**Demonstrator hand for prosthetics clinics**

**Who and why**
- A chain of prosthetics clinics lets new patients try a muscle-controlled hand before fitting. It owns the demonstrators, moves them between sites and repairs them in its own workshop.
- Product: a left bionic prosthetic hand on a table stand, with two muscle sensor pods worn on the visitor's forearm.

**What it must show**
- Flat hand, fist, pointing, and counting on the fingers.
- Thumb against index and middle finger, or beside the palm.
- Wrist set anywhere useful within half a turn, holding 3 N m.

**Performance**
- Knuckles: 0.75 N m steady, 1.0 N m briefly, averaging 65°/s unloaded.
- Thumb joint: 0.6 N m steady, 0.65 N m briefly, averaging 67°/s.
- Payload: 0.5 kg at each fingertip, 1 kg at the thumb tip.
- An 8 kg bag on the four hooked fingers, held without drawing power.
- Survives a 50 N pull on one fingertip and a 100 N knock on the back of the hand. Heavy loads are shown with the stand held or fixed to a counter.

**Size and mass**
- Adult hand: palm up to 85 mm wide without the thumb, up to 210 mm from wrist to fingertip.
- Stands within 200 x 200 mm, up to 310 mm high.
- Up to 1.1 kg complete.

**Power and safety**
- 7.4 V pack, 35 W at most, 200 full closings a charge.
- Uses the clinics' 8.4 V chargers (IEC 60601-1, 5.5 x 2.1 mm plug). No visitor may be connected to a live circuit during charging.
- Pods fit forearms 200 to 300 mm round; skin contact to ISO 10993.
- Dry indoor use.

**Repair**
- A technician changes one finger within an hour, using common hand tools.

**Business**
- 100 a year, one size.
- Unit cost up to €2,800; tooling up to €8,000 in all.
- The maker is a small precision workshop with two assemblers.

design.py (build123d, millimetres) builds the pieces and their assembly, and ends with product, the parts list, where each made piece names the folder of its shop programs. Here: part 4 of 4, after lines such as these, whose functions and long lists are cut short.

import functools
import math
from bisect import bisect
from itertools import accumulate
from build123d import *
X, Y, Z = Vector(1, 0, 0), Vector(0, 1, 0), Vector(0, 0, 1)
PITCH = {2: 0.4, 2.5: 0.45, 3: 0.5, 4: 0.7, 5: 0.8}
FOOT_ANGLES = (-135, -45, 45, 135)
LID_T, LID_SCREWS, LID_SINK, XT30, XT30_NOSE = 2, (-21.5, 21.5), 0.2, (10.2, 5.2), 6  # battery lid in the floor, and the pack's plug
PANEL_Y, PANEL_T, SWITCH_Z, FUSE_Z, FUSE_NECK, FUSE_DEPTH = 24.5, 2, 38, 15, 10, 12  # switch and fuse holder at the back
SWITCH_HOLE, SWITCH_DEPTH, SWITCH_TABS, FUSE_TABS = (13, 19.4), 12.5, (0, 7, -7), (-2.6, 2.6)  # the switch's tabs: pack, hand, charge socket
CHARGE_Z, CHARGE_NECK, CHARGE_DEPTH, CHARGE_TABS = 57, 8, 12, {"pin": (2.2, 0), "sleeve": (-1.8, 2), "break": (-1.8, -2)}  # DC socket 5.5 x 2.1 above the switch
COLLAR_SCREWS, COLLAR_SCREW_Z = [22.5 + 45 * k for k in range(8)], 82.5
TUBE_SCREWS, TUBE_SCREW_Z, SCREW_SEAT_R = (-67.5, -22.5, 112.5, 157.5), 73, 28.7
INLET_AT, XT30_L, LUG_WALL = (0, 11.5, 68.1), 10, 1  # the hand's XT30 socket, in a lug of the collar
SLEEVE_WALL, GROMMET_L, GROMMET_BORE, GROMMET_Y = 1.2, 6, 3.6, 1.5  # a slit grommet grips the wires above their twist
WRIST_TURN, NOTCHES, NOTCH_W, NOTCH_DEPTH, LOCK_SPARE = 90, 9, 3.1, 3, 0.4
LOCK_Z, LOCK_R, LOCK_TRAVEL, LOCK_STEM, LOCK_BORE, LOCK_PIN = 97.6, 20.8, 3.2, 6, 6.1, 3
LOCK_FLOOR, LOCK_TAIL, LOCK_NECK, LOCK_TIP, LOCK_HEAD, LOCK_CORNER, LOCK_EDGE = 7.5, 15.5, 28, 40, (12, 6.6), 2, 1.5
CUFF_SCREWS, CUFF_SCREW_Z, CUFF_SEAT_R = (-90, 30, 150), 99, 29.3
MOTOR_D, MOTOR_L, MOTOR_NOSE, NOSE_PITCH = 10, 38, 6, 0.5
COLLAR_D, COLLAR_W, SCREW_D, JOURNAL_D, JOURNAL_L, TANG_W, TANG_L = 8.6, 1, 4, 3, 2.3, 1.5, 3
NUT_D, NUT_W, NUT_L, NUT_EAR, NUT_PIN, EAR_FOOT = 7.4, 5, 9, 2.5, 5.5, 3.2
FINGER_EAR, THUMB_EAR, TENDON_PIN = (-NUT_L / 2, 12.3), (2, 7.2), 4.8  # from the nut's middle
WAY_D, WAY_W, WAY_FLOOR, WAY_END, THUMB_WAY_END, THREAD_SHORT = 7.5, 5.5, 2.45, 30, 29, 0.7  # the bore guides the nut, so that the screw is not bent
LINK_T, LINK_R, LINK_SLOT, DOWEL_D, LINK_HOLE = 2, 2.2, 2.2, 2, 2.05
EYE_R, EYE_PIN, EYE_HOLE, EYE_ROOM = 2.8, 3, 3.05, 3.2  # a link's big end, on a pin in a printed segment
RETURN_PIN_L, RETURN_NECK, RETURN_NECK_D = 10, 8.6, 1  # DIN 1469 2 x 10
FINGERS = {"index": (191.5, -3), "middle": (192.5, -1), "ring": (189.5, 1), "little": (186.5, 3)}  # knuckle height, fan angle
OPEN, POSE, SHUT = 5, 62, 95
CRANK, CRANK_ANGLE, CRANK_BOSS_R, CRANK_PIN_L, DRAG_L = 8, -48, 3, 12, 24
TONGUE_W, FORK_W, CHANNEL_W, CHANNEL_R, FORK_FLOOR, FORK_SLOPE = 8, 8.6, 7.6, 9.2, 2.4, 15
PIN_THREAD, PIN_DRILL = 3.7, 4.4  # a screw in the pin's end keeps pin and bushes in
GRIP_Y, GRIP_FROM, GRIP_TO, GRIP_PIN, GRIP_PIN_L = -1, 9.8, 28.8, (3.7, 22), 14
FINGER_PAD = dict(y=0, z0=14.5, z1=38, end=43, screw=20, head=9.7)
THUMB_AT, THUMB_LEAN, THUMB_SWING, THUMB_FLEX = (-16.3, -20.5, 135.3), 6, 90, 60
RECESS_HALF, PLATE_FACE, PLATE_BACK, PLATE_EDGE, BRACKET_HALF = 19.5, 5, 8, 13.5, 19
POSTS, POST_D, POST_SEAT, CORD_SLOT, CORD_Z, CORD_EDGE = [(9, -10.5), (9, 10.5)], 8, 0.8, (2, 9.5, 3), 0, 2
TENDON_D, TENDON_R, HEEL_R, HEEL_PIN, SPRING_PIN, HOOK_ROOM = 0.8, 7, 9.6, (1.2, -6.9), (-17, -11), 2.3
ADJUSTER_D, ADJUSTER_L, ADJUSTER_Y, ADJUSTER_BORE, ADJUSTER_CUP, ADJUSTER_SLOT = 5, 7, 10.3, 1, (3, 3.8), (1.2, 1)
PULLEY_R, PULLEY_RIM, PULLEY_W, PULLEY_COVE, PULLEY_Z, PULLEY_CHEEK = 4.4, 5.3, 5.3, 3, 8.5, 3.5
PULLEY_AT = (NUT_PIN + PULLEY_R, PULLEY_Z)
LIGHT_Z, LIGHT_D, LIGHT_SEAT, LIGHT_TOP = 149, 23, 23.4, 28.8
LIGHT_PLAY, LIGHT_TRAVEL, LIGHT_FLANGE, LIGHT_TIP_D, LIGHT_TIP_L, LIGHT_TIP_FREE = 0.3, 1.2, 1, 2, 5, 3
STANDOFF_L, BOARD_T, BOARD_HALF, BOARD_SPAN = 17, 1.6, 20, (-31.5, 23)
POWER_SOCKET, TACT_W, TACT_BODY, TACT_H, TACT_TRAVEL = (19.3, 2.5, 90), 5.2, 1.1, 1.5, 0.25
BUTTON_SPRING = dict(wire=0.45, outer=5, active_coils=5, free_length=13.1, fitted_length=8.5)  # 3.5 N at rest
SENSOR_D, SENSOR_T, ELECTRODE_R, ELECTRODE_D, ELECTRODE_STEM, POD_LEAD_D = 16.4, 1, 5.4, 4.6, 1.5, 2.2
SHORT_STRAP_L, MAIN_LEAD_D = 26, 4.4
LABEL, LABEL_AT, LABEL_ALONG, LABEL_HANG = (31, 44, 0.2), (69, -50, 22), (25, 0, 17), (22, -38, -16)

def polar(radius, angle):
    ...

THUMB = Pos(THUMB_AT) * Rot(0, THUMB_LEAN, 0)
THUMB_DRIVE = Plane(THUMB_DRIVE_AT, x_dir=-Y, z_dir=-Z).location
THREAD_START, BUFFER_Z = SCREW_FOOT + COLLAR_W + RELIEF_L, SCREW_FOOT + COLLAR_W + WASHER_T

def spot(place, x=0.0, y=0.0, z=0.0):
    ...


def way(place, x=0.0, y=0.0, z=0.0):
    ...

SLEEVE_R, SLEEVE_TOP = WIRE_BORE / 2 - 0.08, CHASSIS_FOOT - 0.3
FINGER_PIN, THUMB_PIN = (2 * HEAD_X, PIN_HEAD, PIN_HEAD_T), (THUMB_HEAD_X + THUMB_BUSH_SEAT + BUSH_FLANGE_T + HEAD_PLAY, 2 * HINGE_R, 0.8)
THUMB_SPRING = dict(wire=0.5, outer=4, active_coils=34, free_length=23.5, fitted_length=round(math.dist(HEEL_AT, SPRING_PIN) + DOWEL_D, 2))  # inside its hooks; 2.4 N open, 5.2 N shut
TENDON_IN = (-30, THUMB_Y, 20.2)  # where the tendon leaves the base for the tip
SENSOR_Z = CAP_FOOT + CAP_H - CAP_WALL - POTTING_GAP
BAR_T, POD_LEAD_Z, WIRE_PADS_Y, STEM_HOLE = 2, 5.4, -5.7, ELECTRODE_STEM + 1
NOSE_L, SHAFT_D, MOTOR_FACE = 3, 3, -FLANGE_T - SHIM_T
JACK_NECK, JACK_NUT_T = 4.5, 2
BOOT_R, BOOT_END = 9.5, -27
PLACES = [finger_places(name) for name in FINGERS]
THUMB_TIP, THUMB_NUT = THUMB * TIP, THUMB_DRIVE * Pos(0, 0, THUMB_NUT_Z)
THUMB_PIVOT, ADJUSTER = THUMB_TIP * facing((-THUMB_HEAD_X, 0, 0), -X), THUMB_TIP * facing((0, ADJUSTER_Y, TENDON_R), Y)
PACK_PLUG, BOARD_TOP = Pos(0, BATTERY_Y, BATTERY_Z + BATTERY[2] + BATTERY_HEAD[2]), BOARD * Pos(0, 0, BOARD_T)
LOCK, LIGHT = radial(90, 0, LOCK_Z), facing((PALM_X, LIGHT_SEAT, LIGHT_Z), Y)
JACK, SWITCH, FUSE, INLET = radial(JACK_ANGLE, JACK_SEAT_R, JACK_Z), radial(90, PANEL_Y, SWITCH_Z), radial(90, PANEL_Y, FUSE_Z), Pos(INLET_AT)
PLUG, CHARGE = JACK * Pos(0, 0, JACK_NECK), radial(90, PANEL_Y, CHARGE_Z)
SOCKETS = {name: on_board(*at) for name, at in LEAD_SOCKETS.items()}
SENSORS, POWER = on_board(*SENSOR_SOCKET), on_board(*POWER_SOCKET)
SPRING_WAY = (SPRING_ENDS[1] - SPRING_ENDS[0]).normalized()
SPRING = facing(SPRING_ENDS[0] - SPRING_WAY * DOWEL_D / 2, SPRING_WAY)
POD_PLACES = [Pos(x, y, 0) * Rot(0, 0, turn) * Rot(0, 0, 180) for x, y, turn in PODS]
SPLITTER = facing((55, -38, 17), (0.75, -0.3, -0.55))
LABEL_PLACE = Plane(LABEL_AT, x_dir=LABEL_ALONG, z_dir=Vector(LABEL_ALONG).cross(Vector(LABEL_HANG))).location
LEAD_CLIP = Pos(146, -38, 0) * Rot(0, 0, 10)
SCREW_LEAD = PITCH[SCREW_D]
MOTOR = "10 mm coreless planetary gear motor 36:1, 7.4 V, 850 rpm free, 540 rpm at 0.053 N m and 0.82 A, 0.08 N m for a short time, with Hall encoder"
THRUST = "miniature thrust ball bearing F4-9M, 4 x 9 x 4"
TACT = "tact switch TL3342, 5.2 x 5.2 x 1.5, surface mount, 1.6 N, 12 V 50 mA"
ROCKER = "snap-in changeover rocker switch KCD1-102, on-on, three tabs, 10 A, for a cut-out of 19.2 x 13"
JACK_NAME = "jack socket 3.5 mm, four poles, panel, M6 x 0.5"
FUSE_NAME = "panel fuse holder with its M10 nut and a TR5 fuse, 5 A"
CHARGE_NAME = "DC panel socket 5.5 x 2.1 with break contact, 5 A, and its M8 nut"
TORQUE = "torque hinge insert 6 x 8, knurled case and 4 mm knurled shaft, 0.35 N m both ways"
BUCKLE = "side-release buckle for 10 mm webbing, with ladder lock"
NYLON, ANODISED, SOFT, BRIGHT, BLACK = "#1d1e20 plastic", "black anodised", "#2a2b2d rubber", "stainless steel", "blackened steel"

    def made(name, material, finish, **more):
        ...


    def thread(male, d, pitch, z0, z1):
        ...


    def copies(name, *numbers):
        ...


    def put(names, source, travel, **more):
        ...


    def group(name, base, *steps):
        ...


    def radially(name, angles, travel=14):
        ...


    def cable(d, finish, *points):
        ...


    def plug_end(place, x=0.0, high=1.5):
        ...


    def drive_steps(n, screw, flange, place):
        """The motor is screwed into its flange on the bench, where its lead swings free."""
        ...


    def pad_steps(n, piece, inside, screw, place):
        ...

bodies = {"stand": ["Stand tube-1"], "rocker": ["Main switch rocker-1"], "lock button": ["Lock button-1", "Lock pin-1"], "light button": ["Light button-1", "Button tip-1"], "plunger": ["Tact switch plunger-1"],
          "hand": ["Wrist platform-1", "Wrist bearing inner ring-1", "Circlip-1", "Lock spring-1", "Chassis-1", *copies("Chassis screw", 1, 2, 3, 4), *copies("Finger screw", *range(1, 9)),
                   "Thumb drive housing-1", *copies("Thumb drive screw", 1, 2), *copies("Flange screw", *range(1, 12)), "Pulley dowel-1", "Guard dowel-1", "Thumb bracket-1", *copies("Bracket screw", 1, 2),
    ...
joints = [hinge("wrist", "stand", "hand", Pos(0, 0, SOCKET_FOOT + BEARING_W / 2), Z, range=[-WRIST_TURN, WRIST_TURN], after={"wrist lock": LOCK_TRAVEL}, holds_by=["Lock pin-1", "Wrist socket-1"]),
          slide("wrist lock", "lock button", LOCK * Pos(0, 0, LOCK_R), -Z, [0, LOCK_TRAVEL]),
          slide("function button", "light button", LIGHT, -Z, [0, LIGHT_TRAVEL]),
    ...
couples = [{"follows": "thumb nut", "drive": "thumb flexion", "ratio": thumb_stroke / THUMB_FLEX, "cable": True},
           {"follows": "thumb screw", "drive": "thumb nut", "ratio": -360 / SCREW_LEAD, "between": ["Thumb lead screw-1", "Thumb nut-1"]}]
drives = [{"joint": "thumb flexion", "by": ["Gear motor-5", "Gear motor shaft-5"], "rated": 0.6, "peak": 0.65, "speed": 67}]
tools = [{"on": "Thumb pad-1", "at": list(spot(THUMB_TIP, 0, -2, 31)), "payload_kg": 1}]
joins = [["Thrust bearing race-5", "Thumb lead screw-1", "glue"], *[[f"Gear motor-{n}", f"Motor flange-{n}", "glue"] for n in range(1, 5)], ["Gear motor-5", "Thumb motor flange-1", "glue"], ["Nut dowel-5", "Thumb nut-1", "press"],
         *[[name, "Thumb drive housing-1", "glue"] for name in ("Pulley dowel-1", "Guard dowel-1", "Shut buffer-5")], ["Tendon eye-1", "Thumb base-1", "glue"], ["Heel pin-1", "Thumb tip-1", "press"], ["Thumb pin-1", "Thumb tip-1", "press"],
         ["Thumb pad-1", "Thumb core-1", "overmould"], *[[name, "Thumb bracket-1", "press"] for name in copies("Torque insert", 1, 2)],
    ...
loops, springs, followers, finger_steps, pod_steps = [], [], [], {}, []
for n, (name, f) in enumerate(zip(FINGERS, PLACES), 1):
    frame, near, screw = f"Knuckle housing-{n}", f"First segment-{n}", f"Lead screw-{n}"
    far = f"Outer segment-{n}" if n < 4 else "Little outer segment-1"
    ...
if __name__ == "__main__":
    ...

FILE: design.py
    for n, place in enumerate(POD_PLACES, 1):
        studs = copies("Electrode", *range(3 * n - 2, 3 * n + 1))
        joins += [[f"Pod cap-{n}", f"Pod carrier-{n}", "glue"], *[[f"Pod potting-{n}", piece, "glue"] for piece in (f"Pod cap-{n}", f"Sensor board-{n}", *studs)], *[[stud, f"Sensor board-{n}", "solder"] for stud in studs],
                  [f"Long strap-{n}", f"Pod carrier-{n}", "sew"], [f"Short strap-{n}", f"Pod carrier-{n}", "sew"], [f"Short strap-{n}", f"Strap clasp-{n}", "sew"], [f"Long strap-{n}", f"Strap plug-{n}", "tie"]]
        pod_steps += [group(f"pod {n}", f"Pod carrier-{n}", group(f"sensor {n}", f"Pod cap-{n}", put(f"Sensor board-{n}", -Z, 14), put(studs, Z, 6), {"put": [f"Pod potting-{n}"], "in_place": "poured"}), put(f"@sensor {n}", Z, 6),
                            put(f"Strap plug-{n}", Z, 8), {"put": [f"Long strap-{n}"], "in_place": "threaded"}, put(f"Strap clasp-{n}", Z, 8),
                            {"put": [f"Short strap-{n}"], "in_place": "threaded"}), put(f"@pod {n}", Z, 20)]

    ear, front, axis = way(THUMB_DRIVE, y=1), way(THUMB, y=-1), way(THUMB, z=1)
    order = [
        {"put": ["Stand tube-1"]}, *radially("Foot insert", FOOT_ANGLES), *radially("Foot saddle", FOOT_ANGLES), *radially("Foot", FOOT_ANGLES), *radially("Foot screw", FOOT_ANGLES, 16),
        put("Fuse holder-1", Y, 25), put("Fuse holder nut-1", -Y, 16), put("Charge socket-1", Y, 25), put("Charge socket nut-1", -Y, 16), put(["Main switch-1", "Main switch rocker-1"], Y, 25), put(copies("Lid insert", 1, 2), -Z, 8),
        put("Battery-1", -Z, 70), group("lid", "Battery lid-1", put("Battery pad-1", Z, 5)), put("@lid", -Z, 8), put(copies("Lid screw", 1, 2), -Z, 8),
        {"put": ["Battery plug-1"], "path": [[XT30_NOSE + 0.5, 0, 0], [0, 0, 20]]},
        group("hand", "Wrist socket-1",
              put(["Wrist bearing outer ring-1", "Wrist bearing inner ring-1"], -Z, 10), put("Thrust ring-1", Z, 5),
              group("platform", "Wrist platform-1", put("Wire sleeve-1", -Z, 30), put("Lock spring-1", Y, 25), put("Lock button-1", Y, 20), put("Lock pin-1", -Z, 25)), put("@platform", Z, 22), put("Circlip-1", -Z, 6),
              group("collar", "Wrist collar-1", *radially("Collar insert", TUBE_SCREWS), put("Jack socket-1", way(JACK, z=-1), 8), put("Jack nut-1", way(JACK, z=1), 8), put("Hand socket-1", X, 11)),
              put("@collar", -Z, 20), *radially("Collar screw", COLLAR_SCREWS), put("Wire grommet-1", Z, 10),
              group("frame", "Chassis-1", put(copies("Standoff", 1, 2, 3), Y, 8)), put("@frame", Z, 10), put(copies("Chassis screw", 1, 2, 3, 4), Z, 14), *finger_steps["index"], *finger_steps["middle"], *finger_steps["ring"],
              group("thumb drive", "Thumb drive housing-1", put("Shut buffer-5", Z, 35), group("thumb nut", "Thumb nut-1", put("Nut dowel-5", -Y, 10)), put("@thumb nut", Z, 25),
                    *drive_steps(5, "Thumb lead screw-1", "Thumb motor flange-1", THUMB_DRIVE), put("Tendon pulley-1", ear, 12), put(["Pulley dowel-1", "Guard dowel-1"], Y, 16)),
              {"put": ["@thumb drive"], "path": [[0, -1.8, 0], [0, 0, 7], [0, -25, 0]]}, put(copies("Thumb drive screw", 1, 2), Y, 20), *finger_steps["little"],
              group("controller", "Main board-1", put([*copies("Lead socket", *range(1, 6)), "Sensor socket-1", "Power socket-1"], Y, 5), put(["Tact switch-1", "Tact switch plunger-1"], Y, 5), put("Board rest-1", -Y, 5)),
              put("@controller", Y, 20), put("Flange screw-11", Y, 10), *[put(f"Lead plug-{n}", way(place, y=-1), 5) for n, place in enumerate(SOCKETS.values(), 1)],
              put("Sensor plug-1", way(SENSORS, y=-1), 5), put("Power plug-1", way(POWER, y=-1), 5), put("Palm shell-1", -Y, 90),
              group("thumb", "Thumb bracket-1",
                    group("thumb digit", "Thumb base-1", put("Pivot bush-17", front, 8), put("Pivot bush-18", -front, 8), put("Spring pin-1", front, 18), put("Thumb spring-1", front, 18), put("Tendon eye-1", way(THUMB, x=1), 10),
                          group("thumb end", "Thumb tip-1", put("Heel pin-1", -front, 12), put("Tendon insert-1", way(ADJUSTER, z=1), 10),
                                *pad_steps(5, "Thumb pad-1", "Thumb core-1", "Thumb pad screw-1", THUMB_TIP)), put("@thumb end", SPRING_WAY, 25),
                          put("Thumb pin-1", front, 22), put("Pin screw-9", -front, 6), put("Thumb cover-1", front, 10), put("Cover screw-1", front, 14)),
                    put("@thumb digit", front, 20), *[put([f"Torque insert-{n}", f"Torque insert shaft-{n}"], axis * side, 20) for n, side in ((1, -1), (2, 1))]),
              put("@thumb", -Y, 40), put(copies("Bracket screw", 1, 2), -Y, 25), put("Tendon screw-1", way(ADJUSTER, z=1), 12), {"put": ["Tendon knot-1"], "in_place": "tied"},
              group("back", "Back shell-1", put("Light button-1", -Y, 15), put("Button tip-1", -Y, 8), put("Button circlip-1", -Y, 8), put("Button spring-1", -Y, 12)),
              put("@back", Y, 50), put(copies("Back screw", 1, 2), Y, 18), *radially("Cuff screw", CUFF_SCREWS),
              {"put": ["Hand plug-1"], "path": [[XT30_NOSE + 0.5, 0, 0], [0, 0, -10]]}),
        put("@hand", Z, 20), *radially("Tube screw", TUBE_SCREWS), *pod_steps,
        put("Jack plug-1", way(JACK, z=1), 18), put("Lead splitter-1", Z, 20), put("Lead label-1", Z, 20), put("Lead clip-1", Z, 20)]

    # Rails and leads
    #   7.4 V, held to 4.1 A by U1: protected pack -> XT30 plug -> 5 A fuse in its holder -> main switch (a changeover: hand or charge socket) -> XT30 pair in the collar -> two red wires through the wrist -> two poles of J7 ->
    #   the hand's own fuse F1 -> bridges and lamps; the black wires come back by the charge socket's break contact. The hand's two wires hang in loops, so that it lifts clear to be unplugged.
    #   The pack goes in bare from below, is plugged from above and stays in: no wire moves with it.
    #   3.3 V, 0.06 A: regulator U5, for the controller U1, the five encoders, the button and, through a resistor that bears a short, both pods.
    #   Index and middle motors: bridge U2, J1 and J2. Ring and little: U3, J3 and J4; each chopped at 1.15 A, a mean of 0.89 A. Thumb: U4, J5, 0.94 and 0.71 A.
    #   Each motor (3.3 ohm, 30 to 60 uH) has a choke of 100 uH in series, which carries its current through the bridge's 20 us of off time. Each six-core lead also carries its encoder.
    #   U1 reads each motor's current while its bridge is on (150 mV stalled, under 50 free): it limits the grip by it, and at each start runs the nuts gently onto their open buffers for its zero. The screws lock themselves, so there are no brakes.
    #   Pods: three-core leads, potted in the caps -> splitter -> jack -> four-core lead through the wrist -> J6, of four poles -> filters -> two analogue inputs of U1.
    # The first cable is the thumb's tendon, of braided Vectran: spliced round the nut's dowel, and knotted in the hollow screw in the tip's back, which takes it up from outside.
    pole = lambda place, side, x=7: ("stand", spot(place, x, 2.5 * side, XT30[1] / 2), X)
    back = lambda on, at, along: (on, at, -Vector(along))
    fuse_tab = lambda n: ("stand", spot(FUSE, FUSE_TABS[n], 0.8, -FUSE_DEPTH - 3.5), Z)
    tab = lambda n, side: ("stand", spot(SWITCH, 2.4 * side, SWITCH_TABS[n], -SWITCH_DEPTH - 4.5), -X)
    charge_tab = lambda name: ("stand", spot(CHARGE, CHARGE_TABS[name][0] + math.copysign(0.2, CHARGE_TABS[name][0]), CHARGE_TABS[name][1], -CHARGE_DEPTH - 3), X * -CHARGE_TABS[name][0])
    through_wrist = lambda x, y: [("stand", (x, y, 74), Z), ("hand", (x, y, SLEEVE_TOP - GROMMET_L - 1), Z), ("hand", (x, y, SLEEVE_TOP), Z)]
    in_grommet = [(-0.95, 0.75), (0.2, 0.3), (-1.05, 1.9), (1.15, 1)]
    up_the_side = lambda k, high: [("hand", (-12, 11.5 + 1.7 * k, 108), (-1, 0.2, 0)), ("hand", (-27.5 + 0.4 * k, 13 + 1.2 * k, 122), (-0.1, 0.2, 1)), ("hand", (-28.5 - 0.4 * k, 16.3, high - 8), Z)]
    label_from, label_to = spot(LABEL_PLACE, -1), spot(LABEL_PLACE, LABEL[0] + 1)
    into_pod = lambda place: [("stand", spot(place, 0, 19, 4), way(place, y=-1, z=0.2)), ("stand", spot(place, 0, 8, POD_LEAD_Z), way(place, y=-1)), ("stand", spot(place, 0, 1, POD_LEAD_Z), way(place, y=-1)),
                              ("stand", spot(place, 0, WIRE_PADS_Y, SENSOR_Z - SENSOR_T), way(place, y=-0.3, z=1))]
    over_pulley = lambda angle: ("hand", spot(THUMB_DRIVE * Pos(0, *PULLEY_AT), 0, *polar(PULLEY_R, angle)), way(THUMB_DRIVE, 0, *polar(1, angle + 90)))
    cables = [
        cable(TENDON_D, "grey plastic", ("thumb nut", spot(THUMB_NUT, 0, NUT_PIN, TENDON_PIN - DOWEL_D / 2), Z), *[over_pulley(angle) for angle in (180, 205, 230)],
              ("hand", spot(THUMB, 13, PLATE_BACK + TENDON_D / 2, CORD_Z - 1.2), way(THUMB, -1, 0, 0.7)),
              ("hand", spot(THUMB, 7, 4.8, CORD_Z), way(THUMB, -1, -0.7)), ("thumb base", spot(THUMB, 0, 0, CORD_Z), way(THUMB, -1, -0.25, 0.25)),
              *[("thumb base", spot(THUMB, *(Vector(TENDON_IN) * share)), way(THUMB, *TENDON_IN)) for share in (0.1, 1)], ("thumb tip", spot(THUMB_TIP, 0, 1, TENDON_R), way(THUMB_TIP, y=1)),
              ("thumb tip", spot(ADJUSTER, z=-ADJUSTER_CUP[1]), way(ADJUSTER, z=1))),
        *[cable(1.5, "grey plastic", ("hand", spot(f["drive"], 0, MOTOR_D / 2, 1 + MOTOR_FACE - MOTOR_L), (SOCKETS[name].position - f["drive"].position).X * X / 9 + Y - dip * Z), plug_end(SOCKETS[name]))
          for name, f, dip in zip(FINGERS, PLACES, (0.7, 1, 0.3, 0))],
        cable(1.5, "grey plastic", ("hand", spot(THUMB_DRIVE, 0, -MOTOR_D / 2, 1 + MOTOR_FACE - MOTOR_L), X), ("hand", (27.5, -10.5, 159), -Z), ("hand", (29.5, -9.5, 147), -Z), ("hand", (30.3, 1, 135), Y),
              ("hand", (28.5, 15.3, 142), (-0.2, 0.5, 1)), plug_end(SOCKETS["thumb"])),
        cable(1.6, "red plastic", pole(PACK_PLUG, 1), ("stand", (12.5, 0.5, 62), (0, 1, -0.5)), ("stand", (10, 3.5, 52), (-0.3, 0, -1)), ("stand", (4.5, 4, 34), -Z), back(*fuse_tab(0))),
        cable(1.1, "red plastic", charge_tab("pin"), ("stand", (-11, 7.5, 49), -Z), ("stand", (-11, 4.5, 40), -Z), ("stand", spot(SWITCH, 2.4, SWITCH_TABS[2], -SWITCH_DEPTH - 6.5), X)),
        cable(1.6, "red plastic", fuse_tab(1), ("stand", (-7.5, 8, 30), Z), back(*tab(0, 1))),
        cable(1.6, "red plastic", back(*tab(1, -1)), ("stand", (9, 9, 38), -Z), ("stand", (9, 12, 26), (0.3, 0, -1)), ("stand", (13, 13, 22.5), X), ("stand", (17, 12, 30), Z), ("stand", (16.5, 13, 60), Z), back(*pole(INLET, 1))),
        cable(1.6, "black plastic", pole(PACK_PLUG, -1), ("stand", (16, -1.5, 63.5), Y), back(*charge_tab("sleeve"))),
        cable(1.6, "black plastic", charge_tab("break"), ("stand", (12, 8.5, 46), -Z), ("stand", (12, 7.5, 30), -Z), ("stand", (16.5, 5.5, 24), (1, -0.4, 0)), ("stand", (21.5, 4, 30), Z),
              ("stand", (18, 7.5, 60), Z), back(*pole(INLET, -1))),
        *[cable(1.1, finish, back(*pole(INLET * Pos(0, 0, 1.2 * (k % 2) - 0.6), side, -XT30_L)), ("stand", (-16.5 + 1.5 * k, 7, 70.1 + 1.2 * (k % 2)), -Y), ("stand", (-7, 2.5 - 1.3 * k, 68.5), X),
                *through_wrist(*in_grommet[k]), *up_the_side(0.7 * k - 0.4, LIGHT_Z + k), plug_end(POWER, 1.5 * k - 2.25, 1))
          for k, (side, finish) in enumerate([(1, "red plastic")] * 2 + [(-1, "black plastic")] * 2)],
        cable(1.6, "grey plastic", ("stand", spot(JACK, 0, -2.8, -13), way(JACK, z=-1)), *through_wrist(0.3, 2.3), *up_the_side(2.4, LIGHT_Z + 13), plug_end(SENSORS)),
        cable(MAIN_LEAD_D, "black rubber", ("stand", spot(PLUG, 0, BOOT_END, BOOT_R), -Z), ("stand", (40, -32, 30.5), (0.65, -0.25, -0.75)), ("stand", spot(SPLITTER, z=-5), way(SPLITTER, z=1)),
              ("stand", spot(SPLITTER, z=5), way(SPLITTER, z=1))),
        cable(POD_LEAD_D, "black rubber", ("stand", spot(SPLITTER, 1, 0, 5), way(SPLITTER, z=1)), ("stand", label_from, LABEL_ALONG), ("stand", label_to, LABEL_ALONG), ("stand", (112, -28, 38), (1, 1, -0.5)),
              ("stand", (112, -4, 10), (0.2, 0.5, -1)), *into_pod(POD_PLACES[0])),
        cable(POD_LEAD_D, "black rubber", ("stand", spot(SPLITTER, -1, 0, 5), way(SPLITTER, z=1)), ("stand", (95, -42, 3), X), ("stand", spot(LEAD_CLIP, -9, 0, 2.5), way(LEAD_CLIP, x=1)),
              ("stand", spot(LEAD_CLIP, 9, 0, 2.5), way(LEAD_CLIP, x=1)), ("stand", (185, -34, 14), X), *into_pod(POD_PLACES[1]))]

    flat, fist = OPEN + 2, SHUT - 5
    grasp = lambda *angles: {f"{name} knuckle": angle - POSE for name, angle in zip(FINGERS, angles)}
    product = {
        "name": "Bionic prosthetic hand on its demonstrator stand",
        "yearly": 100,
        "pieces": {
            **{k: v for name in ("Stand tube", "Battery lid", "Wrist collar", "Foot saddle", "Wire sleeve", "Palm shell", "Back shell", "Thumb base", "Thumb cover",
                                 "Thumb tip", "Finger core", "Grip core", "Thumb core", "Pod carrier", "Pod cap") for k, v in made(name, "PA12", NYLON).items()},
            **made("Light button", "resin", "white plastic"),
            **made("First segment", "aluminium AlSi10Mg", ANODISED), **made("Outer segment", "aluminium AlSi10Mg", ANODISED),
            **made("Little outer segment", "aluminium AlSi10Mg", ANODISED),
            **made("Finger pad", "silicone", SOFT), **made("Finger grip", "silicone", SOFT), **made("Thumb pad", "silicone", SOFT),
            **made("Foot", "mild steel S235", "zinc steel"), **made("Thrust ring", "acetal (POM)", "black plastic"),
            **made("Drag link", "phosphor bronze", "bronze"), **made("Coupling link", "phosphor bronze", "bronze"),
            **made("Wrist socket", "aluminium 6061-T6", "aluminium"), **made("Wrist platform", "aluminium 6061-T6", "aluminium"), **made("Chassis", "aluminium 6061-T6", "aluminium"),
            **made("Motor flange", "aluminium 6061-T6", "aluminium"), **made("Thumb motor flange", "aluminium 6061-T6", "aluminium"),
            **made("Knuckle housing", "aluminium 6061-T6", ANODISED), **made("Thumb drive housing", "aluminium 6061-T6", ANODISED),
            **made("Thumb bracket", "aluminium 6061-T6", ANODISED), **made("Lock button", "aluminium 6061-T6", ANODISED),
            **made("Lead screw", "stainless steel 303", BRIGHT, threads=[thread(True, SCREW_D, SCREW_LEAD, THREAD_START, WAY_END - THREAD_SHORT)]),
            **made("Thumb lead screw", "stainless steel 303", BRIGHT, threads=[thread(True, SCREW_D, SCREW_LEAD, THREAD_START, THUMB_WAY_END - THREAD_SHORT)]),
            **{k: v for name in ("Drive nut", "Thumb nut") for k, v in made(name, "phosphor bronze", "bronze", threads=[thread(False, SCREW_D, SCREW_LEAD, -NUT_L / 2, NUT_L / 2)]).items()},
            **made("Pivot pin", "stainless steel 303", BRIGHT, threads=[thread(False, 2, PITCH[2], -FINGER_PIN[0], PIN_THREAD - FINGER_PIN[0])]),
            **made("Thumb pin", "stainless steel 303", BLACK, threads=[thread(False, 2, PITCH[2], -THUMB_PIN[0], PIN_THREAD - THUMB_PIN[0])]), **made("Pivot bush", "phosphor bronze", "bronze"),
            **made("Tendon pulley", "brass C360", "brass"), **made("Electrode", "brass C360", "silver"),
            **made("Tendon screw", "stainless steel 303", BLACK, threads=[thread(True, ADJUSTER_D, PITCH[ADJUSTER_D], -ADJUSTER_L, 0)]),
            **made("Lock spring", "stainless steel 304", BRIGHT), **made("Thumb spring", "stainless steel 304", BRIGHT), **made("Button spring", "stainless steel 304", BRIGHT),
            **made("Return spring", "stainless steel 304", BRIGHT), **made("Shut buffer", "rubber NBR", "black rubber"),
            **made("Main board", "FR4", "green"), **made("Sensor board", "FR4", "green"),
            "Gear motor": {"bought": MOTOR, "material": "steel", "finish": "steel", "grams": 14, "threads": [thread(True, MOTOR_NOSE, NOSE_PITCH, 0, NOSE_L)]},
            "Gear motor shaft": {"bought": MOTOR, "material": "steel", "finish": "steel", "grams": 0.6},
            "Thrust bearing washer": {"bought": THRUST, "material": "bearing steel 100Cr6", "finish": "steel", "grams": 0.4},
            "Thrust bearing race": {"bought": THRUST, "material": "bearing steel 100Cr6", "finish": "steel", "grams": 0.7},
            "Wrist bearing outer ring": {"bought": "BEARING 6804"}, "Wrist bearing inner ring": {"bought": "BEARING 6804"},
            "Circlip": {"bought": "shaft circlip DIN 471 20 x 1.2", "material": "spring steel", "finish": BLACK, "grams": 1.3, "flexible": True},
            "Button circlip": {"bought": "bore circlip DIN 472 26 x 1.2, groove 27.2 x 1.3", "material": "spring steel", "finish": BLACK, "grams": 1.6, "flexible": True},
            "Button tip": {"bought": "round rubber cord 2 mm, 70 Shore A, cut to 5", "material": "rubber NBR", "finish": "black rubber", "grams": 0.02},
            "Board rest": {"bought": "self-adhesive rubber strip 4 x 3, cut to 16", "material": "rubber EPDM", "finish": "black rubber", "grams": 0.2},
            "Motor shim": {"bought": "shim washer 6 x 10, from a set of 0.1 to 0.5", "material": "stainless steel 304", "finish": BRIGHT, "grams": 0.12},

            "Tendon knot": {"bought": "braided Vectran cord 0.8 mm, 800 N: the tendon's end, in a double stopper knot set with cyanoacrylate", "material": "fabric", "finish": "grey fabric", "grams": 0.02},
            "Pod potting": {"bought": "two-part epoxy potting resin, for skin contact to ISO 10993", "material": "resin", "finish": "black plastic", "grams": 2.1},
            "Torque insert": {"bought": TORQUE, "material": "steel", "finish": BLACK, "grams": 1}, "Torque insert shaft": {"bought": TORQUE, "material": "steel", "finish": BLACK, "grams": 1.4},
            "Tendon eye": {"bought": "polished ceramic thread guide eyelet 4 x 1.2 x 3.2", "material": "alumina", "finish": "black ceramic", "grams": 0.1},
            "Collar washer": {"bought": "PTFE thrust washer 4.2 x 8.9 x 0.5", "material": "PTFE", "finish": "white plastic", "grams": 0.05},
            "Open buffer": {"bought": "polyurethane washer 4.3 x 8.9 x 1, 90 Shore A", "material": "TPU", "finish": "black rubber", "grams": 0.05},
            "Wire grommet": {"bought": "slit rubber grommet 9.6 x 6, for a bundle of 3.6", "material": "rubber EPDM", "finish": "black rubber", "grams": 0.4},
            **{name: {"bought": f"hardened grooved pin DIN {number} {d} x {length}, grooved on half its length", "material": "stainless steel 420", "finish": BRIGHT, "grams": round(d * d * length / 160, 2)}
               for name, number, d, length in (("Horn pin", 1472, EYE_PIN, TONGUE_W), ("Crank pin", 1472, EYE_PIN, CRANK_PIN_L), ("Heel pin", 1472, DOWEL_D, 8), ("Spring pin", 1474, DOWEL_D, 12),
                                               ("Return pin", 1469, DOWEL_D, RETURN_PIN_L), ("Grip pin", 1472, DOWEL_D, GRIP_PIN_L))},
            "Pin screw": {"bought": "extra low head socket screw M2 x 3, head 4 x 0.5", "material": "stainless steel 304", "finish": BRIGHT, "grams": 0.1, "threads": [thread(True, 2, PITCH[2], -3, 0)]},
            "Nut dowel": {"bought": "ISO2338 2x5"}, "Anchor dowel": {"bought": "ISO2338 2x8"}, "Pulley dowel": {"bought": "ISO2338 2x12"}, "Guard dowel": {"bought": "ISO2338 2x12"}, "Lock pin": {"bought": "ISO2338 3x10"},
            "Foot insert": {"bought": "INSERT M4x6"}, "Collar insert": {"bought": "INSERT M2.5x4"}, "Lid insert": {"bought": "INSERT M2.5x4"}, "Lid screw": {"bought": "ISO10642 M2.5x6", "finish": BLACK},
            "Pad insert": {"bought": "INSERT M2x4"}, "Tendon insert": {"bought": "INSERT M5x6"},
            "Foot screw": {"bought": "ISO7380 M4x12", "finish": BRIGHT}, "Tube screw": {"bought": "ISO7380 M2.5x6", "finish": BRIGHT}, "Collar screw": {"bought": "ISO7380 M2.5x8", "finish": BRIGHT},
            "Chassis screw": {"bought": "ISO10642 M3x10"}, "Finger screw": {"bought": "ISO10642 M3x8"}, "Thumb drive screw": {"bought": "ISO10642 M2.5x6"},
            "Cuff screw": {"bought": "ISO10642 M2x8", "finish": BLACK}, "Pad screw": {"bought": "ISO10642 M2x10", "finish": BRIGHT}, "Thumb pad screw": {"bought": "ISO10642 M2x8", "finish": BLACK},
            "Flange screw": {"bought": "ISO4762 M2x6"}, "Bracket screw": {"bought": "ISO4762 M2.5x10", "finish": BLACK}, "Back screw": {"bought": "ISO7045 M2x10", "finish": BLACK},
            "Cover screw": {"bought": "TAPPING 2.2x9.5", "finish": BLACK},
            "Standoff": {"bought": "male-female hexagon standoff M2 x 17 + 3, 4 across flats, brass", "material": "brass C360", "finish": "brass", "grams": 1.7,
                         "threads": [thread(True, 2, PITCH[2], -3, 0), thread(False, 2, PITCH[2], STANDOFF_L - 6, STANDOFF_L)]},
            "Lead socket": {"bought": "JST SH socket SM06B-SRSS-TB, 6 poles, 1 A", "material": "PA6", "finish": "white plastic", "grams": 0.2},
            "Lead plug": {"bought": "JST SH plug SHR-06V-S, 6 poles, 1 A", "material": "PBT-GF30", "finish": "white plastic", "grams": 0.1},
            "Sensor socket": {"bought": "JST SH socket SM04B-SRSS-TB, 4 poles, 1 A", "material": "PA6", "finish": "white plastic", "grams": 0.15},
            "Sensor plug": {"bought": "JST SH plug SHR-04V-S, 4 poles, 1 A", "material": "PBT-GF30", "finish": "white plastic", "grams": 0.07},
            "Power socket": {"bought": "Molex Pico-Lock socket 504050-0491, 4 poles, 3 A a pole", "material": "PA6", "finish": "black plastic", "grams": 0.2},
            "Power plug": {"bought": "Molex Pico-Lock plug 504051-0401, 4 poles, 3 A a pole", "material": "PA6", "finish": "black plastic", "grams": 0.1},
            "Tact switch": {"bought": TACT, "material": "PA6", "finish": "black plastic", "grams": 0.2}, "Tact switch plunger": {"bought": TACT, "material": "PA6", "finish": "black plastic", "grams": 0.02},
            "Battery": {"bought": "lithium polymer battery pack 2S 603450, 7.4 V, 1.2 Ah, 6 A, with protection, balancer, thermistor and XT30 socket", "material": "cells in shrink film", "finish": "blue plastic", "grams": 52},
            **{name: {"bought": f"XT30 {name.split()[1]}, 2 poles, 15 A", "material": "PA6", "finish": "yellow plastic", "grams": 1} for name in ("Battery plug", "Hand plug", "Hand socket")},
            "Battery pad": {"bought": "self-adhesive foam pad 30 x 10 x 3", "material": "foam", "finish": "black foam", "grams": 0.2},
            "Main switch": {"bought": ROCKER, "material": "PA6", "finish": "black plastic", "grams": 2.8}, "Main switch rocker": {"bought": ROCKER, "material": "PA6", "finish": "black plastic", "grams": 0.9},
            "Fuse holder": {"bought": FUSE_NAME, "material": "PA6-GF30", "finish": "black plastic", "grams": 2, "threads": [thread(True, FUSE_NECK, 0.75, -FUSE_DEPTH, 0)]},
            "Fuse holder nut": {"bought": FUSE_NAME, "material": "brass C360", "finish": "nickel", "grams": 0.8, "threads": [thread(False, FUSE_NECK, 0.75, 0, 2)]},
            "Jack socket": {"bought": JACK_NAME, "material": "PA6-GF30", "finish": "black plastic", "grams": 1.2, "threads": [thread(True, 6, 0.5, 0, JACK_NECK)]},
            "Jack nut": {"bought": "slotted round panel nut M6x0.5, 8 wide, 2 thick, brass", "material": "brass C360", "finish": "nickel", "grams": 0.4, "threads": [thread(False, 6, 0.5, 0, JACK_NUT_T)]},
            "Charge socket": {"bought": CHARGE_NAME, "material": "PA6-GF30", "finish": "black plastic", "grams": 1.8, "threads": [thread(True, CHARGE_NECK, 0.75, -CHARGE_DEPTH, 0)]},
            "Charge socket nut": {"bought": CHARGE_NAME, "material": "brass C360", "finish": "nickel", "grams": 0.6, "threads": [thread(False, CHARGE_NECK, 0.75, 0, 2)]},
            "Jack plug": {"bought": "jack plug 3.5 mm, four poles, angled, moulded on its lead", "material": "PVC", "finish": "black plastic", "grams": 6},
            "Lead splitter": {"bought": "Y splitter, moulded on the lead", "material": "PVC", "finish": "black plastic", "grams": 0.4},
            "Lead label": {"bought": "self-adhesive flag label for leads, 31 wide", "material": "PET", "finish": "white plastic", "grams": 0.5},
            "Lead clip": {"bought": "cable clip for a 2 mm lead", "material": "PA6", "finish": "white plastic", "grams": 0.6},
            "Long strap": {"bought": "elastic webbing 10 mm, with a sewn loop", "material": "fabric", "finish": "black fabric", "grams": 2},
            "Strap clasp": {"bought": BUCKLE + ", socket", "material": "acetal (POM)", "finish": "black plastic", "grams": 1.3},
            "Strap plug": {"bought": BUCKLE + ", plug", "material": "acetal (POM)", "finish": "black plastic", "grams": 1.4},
            "Short strap": {"bought": "elastic webbing 10 mm, with two sewn loops", "material": "fabric", "finish": "black fabric", "grams": 0.5}},
        "bodies": bodies, "joins": joins, "joints": joints, "loops": loops, "couples": couples, "drives": drives, "tools": tools,
        "stops": [{"joint": "wrist", "at": at, "between": ["Lock pin-1", "Wrist socket-1"]} for at in (-WRIST_TURN, WRIST_TURN)]
        + [{"joint": "wrist lock", "at": at, "between": ["Lock pin-1", "Wrist platform-1"]} for at in (0, LOCK_TRAVEL)]
        + [{"joint": "thumb swing", "at": at, "between": ["Thumb base-1", "Thumb bracket-1"]} for at in (0, THUMB_SWING)]
        + [{"joint": "thumb flexion", "at": 0, "between": ["Thumb tip-1", "Thumb base-1"]}]
        + [{"joint": "function button", "at": 0, "between": ["Light button-1", "Back shell-1"]}, {"joint": "function button", "at": LIGHT_TRAVEL, "between": ["Light button-1", "Button circlip-1"]},
           {"joint": "tact switch", "at": TACT_TRAVEL, "between": ["Tact switch plunger-1", "Tact switch-1"]}],
        "followers": [{"joint": "tact switch", "between": ["Tact switch plunger-1", "Button tip-1"], "toward": -1}, *followers],
        "springs": [{"copy": "Button spring-1", "from": ["hand", list(spot(BOARD_TOP, z=TACT_BODY))], "to": ["light button", list(spot(BOARD_TOP, z=TACT_BODY + BUTTON_SPRING["fitted_length"]))]},
                    {"copy": "Lock spring-1", "from": ["hand", list(spot(LOCK, z=LOCK_FLOOR))], "to": ["lock button", list(spot(LOCK, z=LOCK_TAIL))]},
                    {"copy": "Thumb spring-1", "from": ["thumb base", list(SPRING.position)], "to": ["thumb tip", list(spot(SPRING, z=THUMB_SPRING["fitted_length"]))]}, *springs],
        "cables": cables, "order": order,
        "beside": [f"{name}-{n}" for name in ("Pod carrier", "Pod cap", "Sensor board", "Pod potting", "Long strap", "Short strap", "Strap clasp", "Strap plug") for n in (1, 2)] + copies("Electrode", *range(1, 7)),
        "show": [{"light": True, "seconds": 0.2},
                 {"move": grasp(flat, flat, flat, flat), "seconds": 0.9},
                 {"move": {"thumb swing": 70}, "seconds": 0.5},
                 {"move": {**grasp(62, 63, flat, flat), "thumb flexion": 10}, "seconds": 0.9},
                 {"move": {**grasp(flat, flat, flat, flat), "thumb flexion": 45}, "seconds": 0.9},
                 {"move": {"thumb flexion": 0, "thumb swing": 0}, "seconds": 0.7},
                 {"move": {**grasp(fist, fist, fist, fist), "thumb flexion": 22}, "seconds": 1.3},
                 {"move": {"wrist lock": LOCK_TRAVEL}, "seconds": 0.2},
                 {"move": {"wrist": -67.5, **grasp(flat, fist, fist, fist)}, "seconds": 1.3},
                 {"move": {"wrist": 0, **grasp(POSE, POSE, POSE, POSE), "thumb flexion": 0}, "seconds": 0.9},
                 {"move": {"wrist lock": 0}, "seconds": 0.2}],
        "spec": {"grams": 1040, "volts": 7.4, "watts": 35,  # the mass is an estimate: hand 550, wrist 130, stand with battery 330, pods and lead 30
                 "loads": [{"joint": "wrist", "newton_metres": 3},  # and a bag of 8 kg on the four hooked fingers
                           *[{"on": f"First segment-{n}", "newtons": 20, "way": list(way(f["first"], y=1)), "at": list(spot(f["first"], 5.9, GRIP_Y, 19))} for n, f in enumerate(PLACES, 1)],
                           {"on": "Outer segment-2", "newtons": 50, "way": list(way(PLACES[1]["outer"], y=1)), "at": list(spot(PLACES[1]["outer"], 4.5, FINGER_PAD["y"], 35))}]},  # and a pull on one fingertip
    }
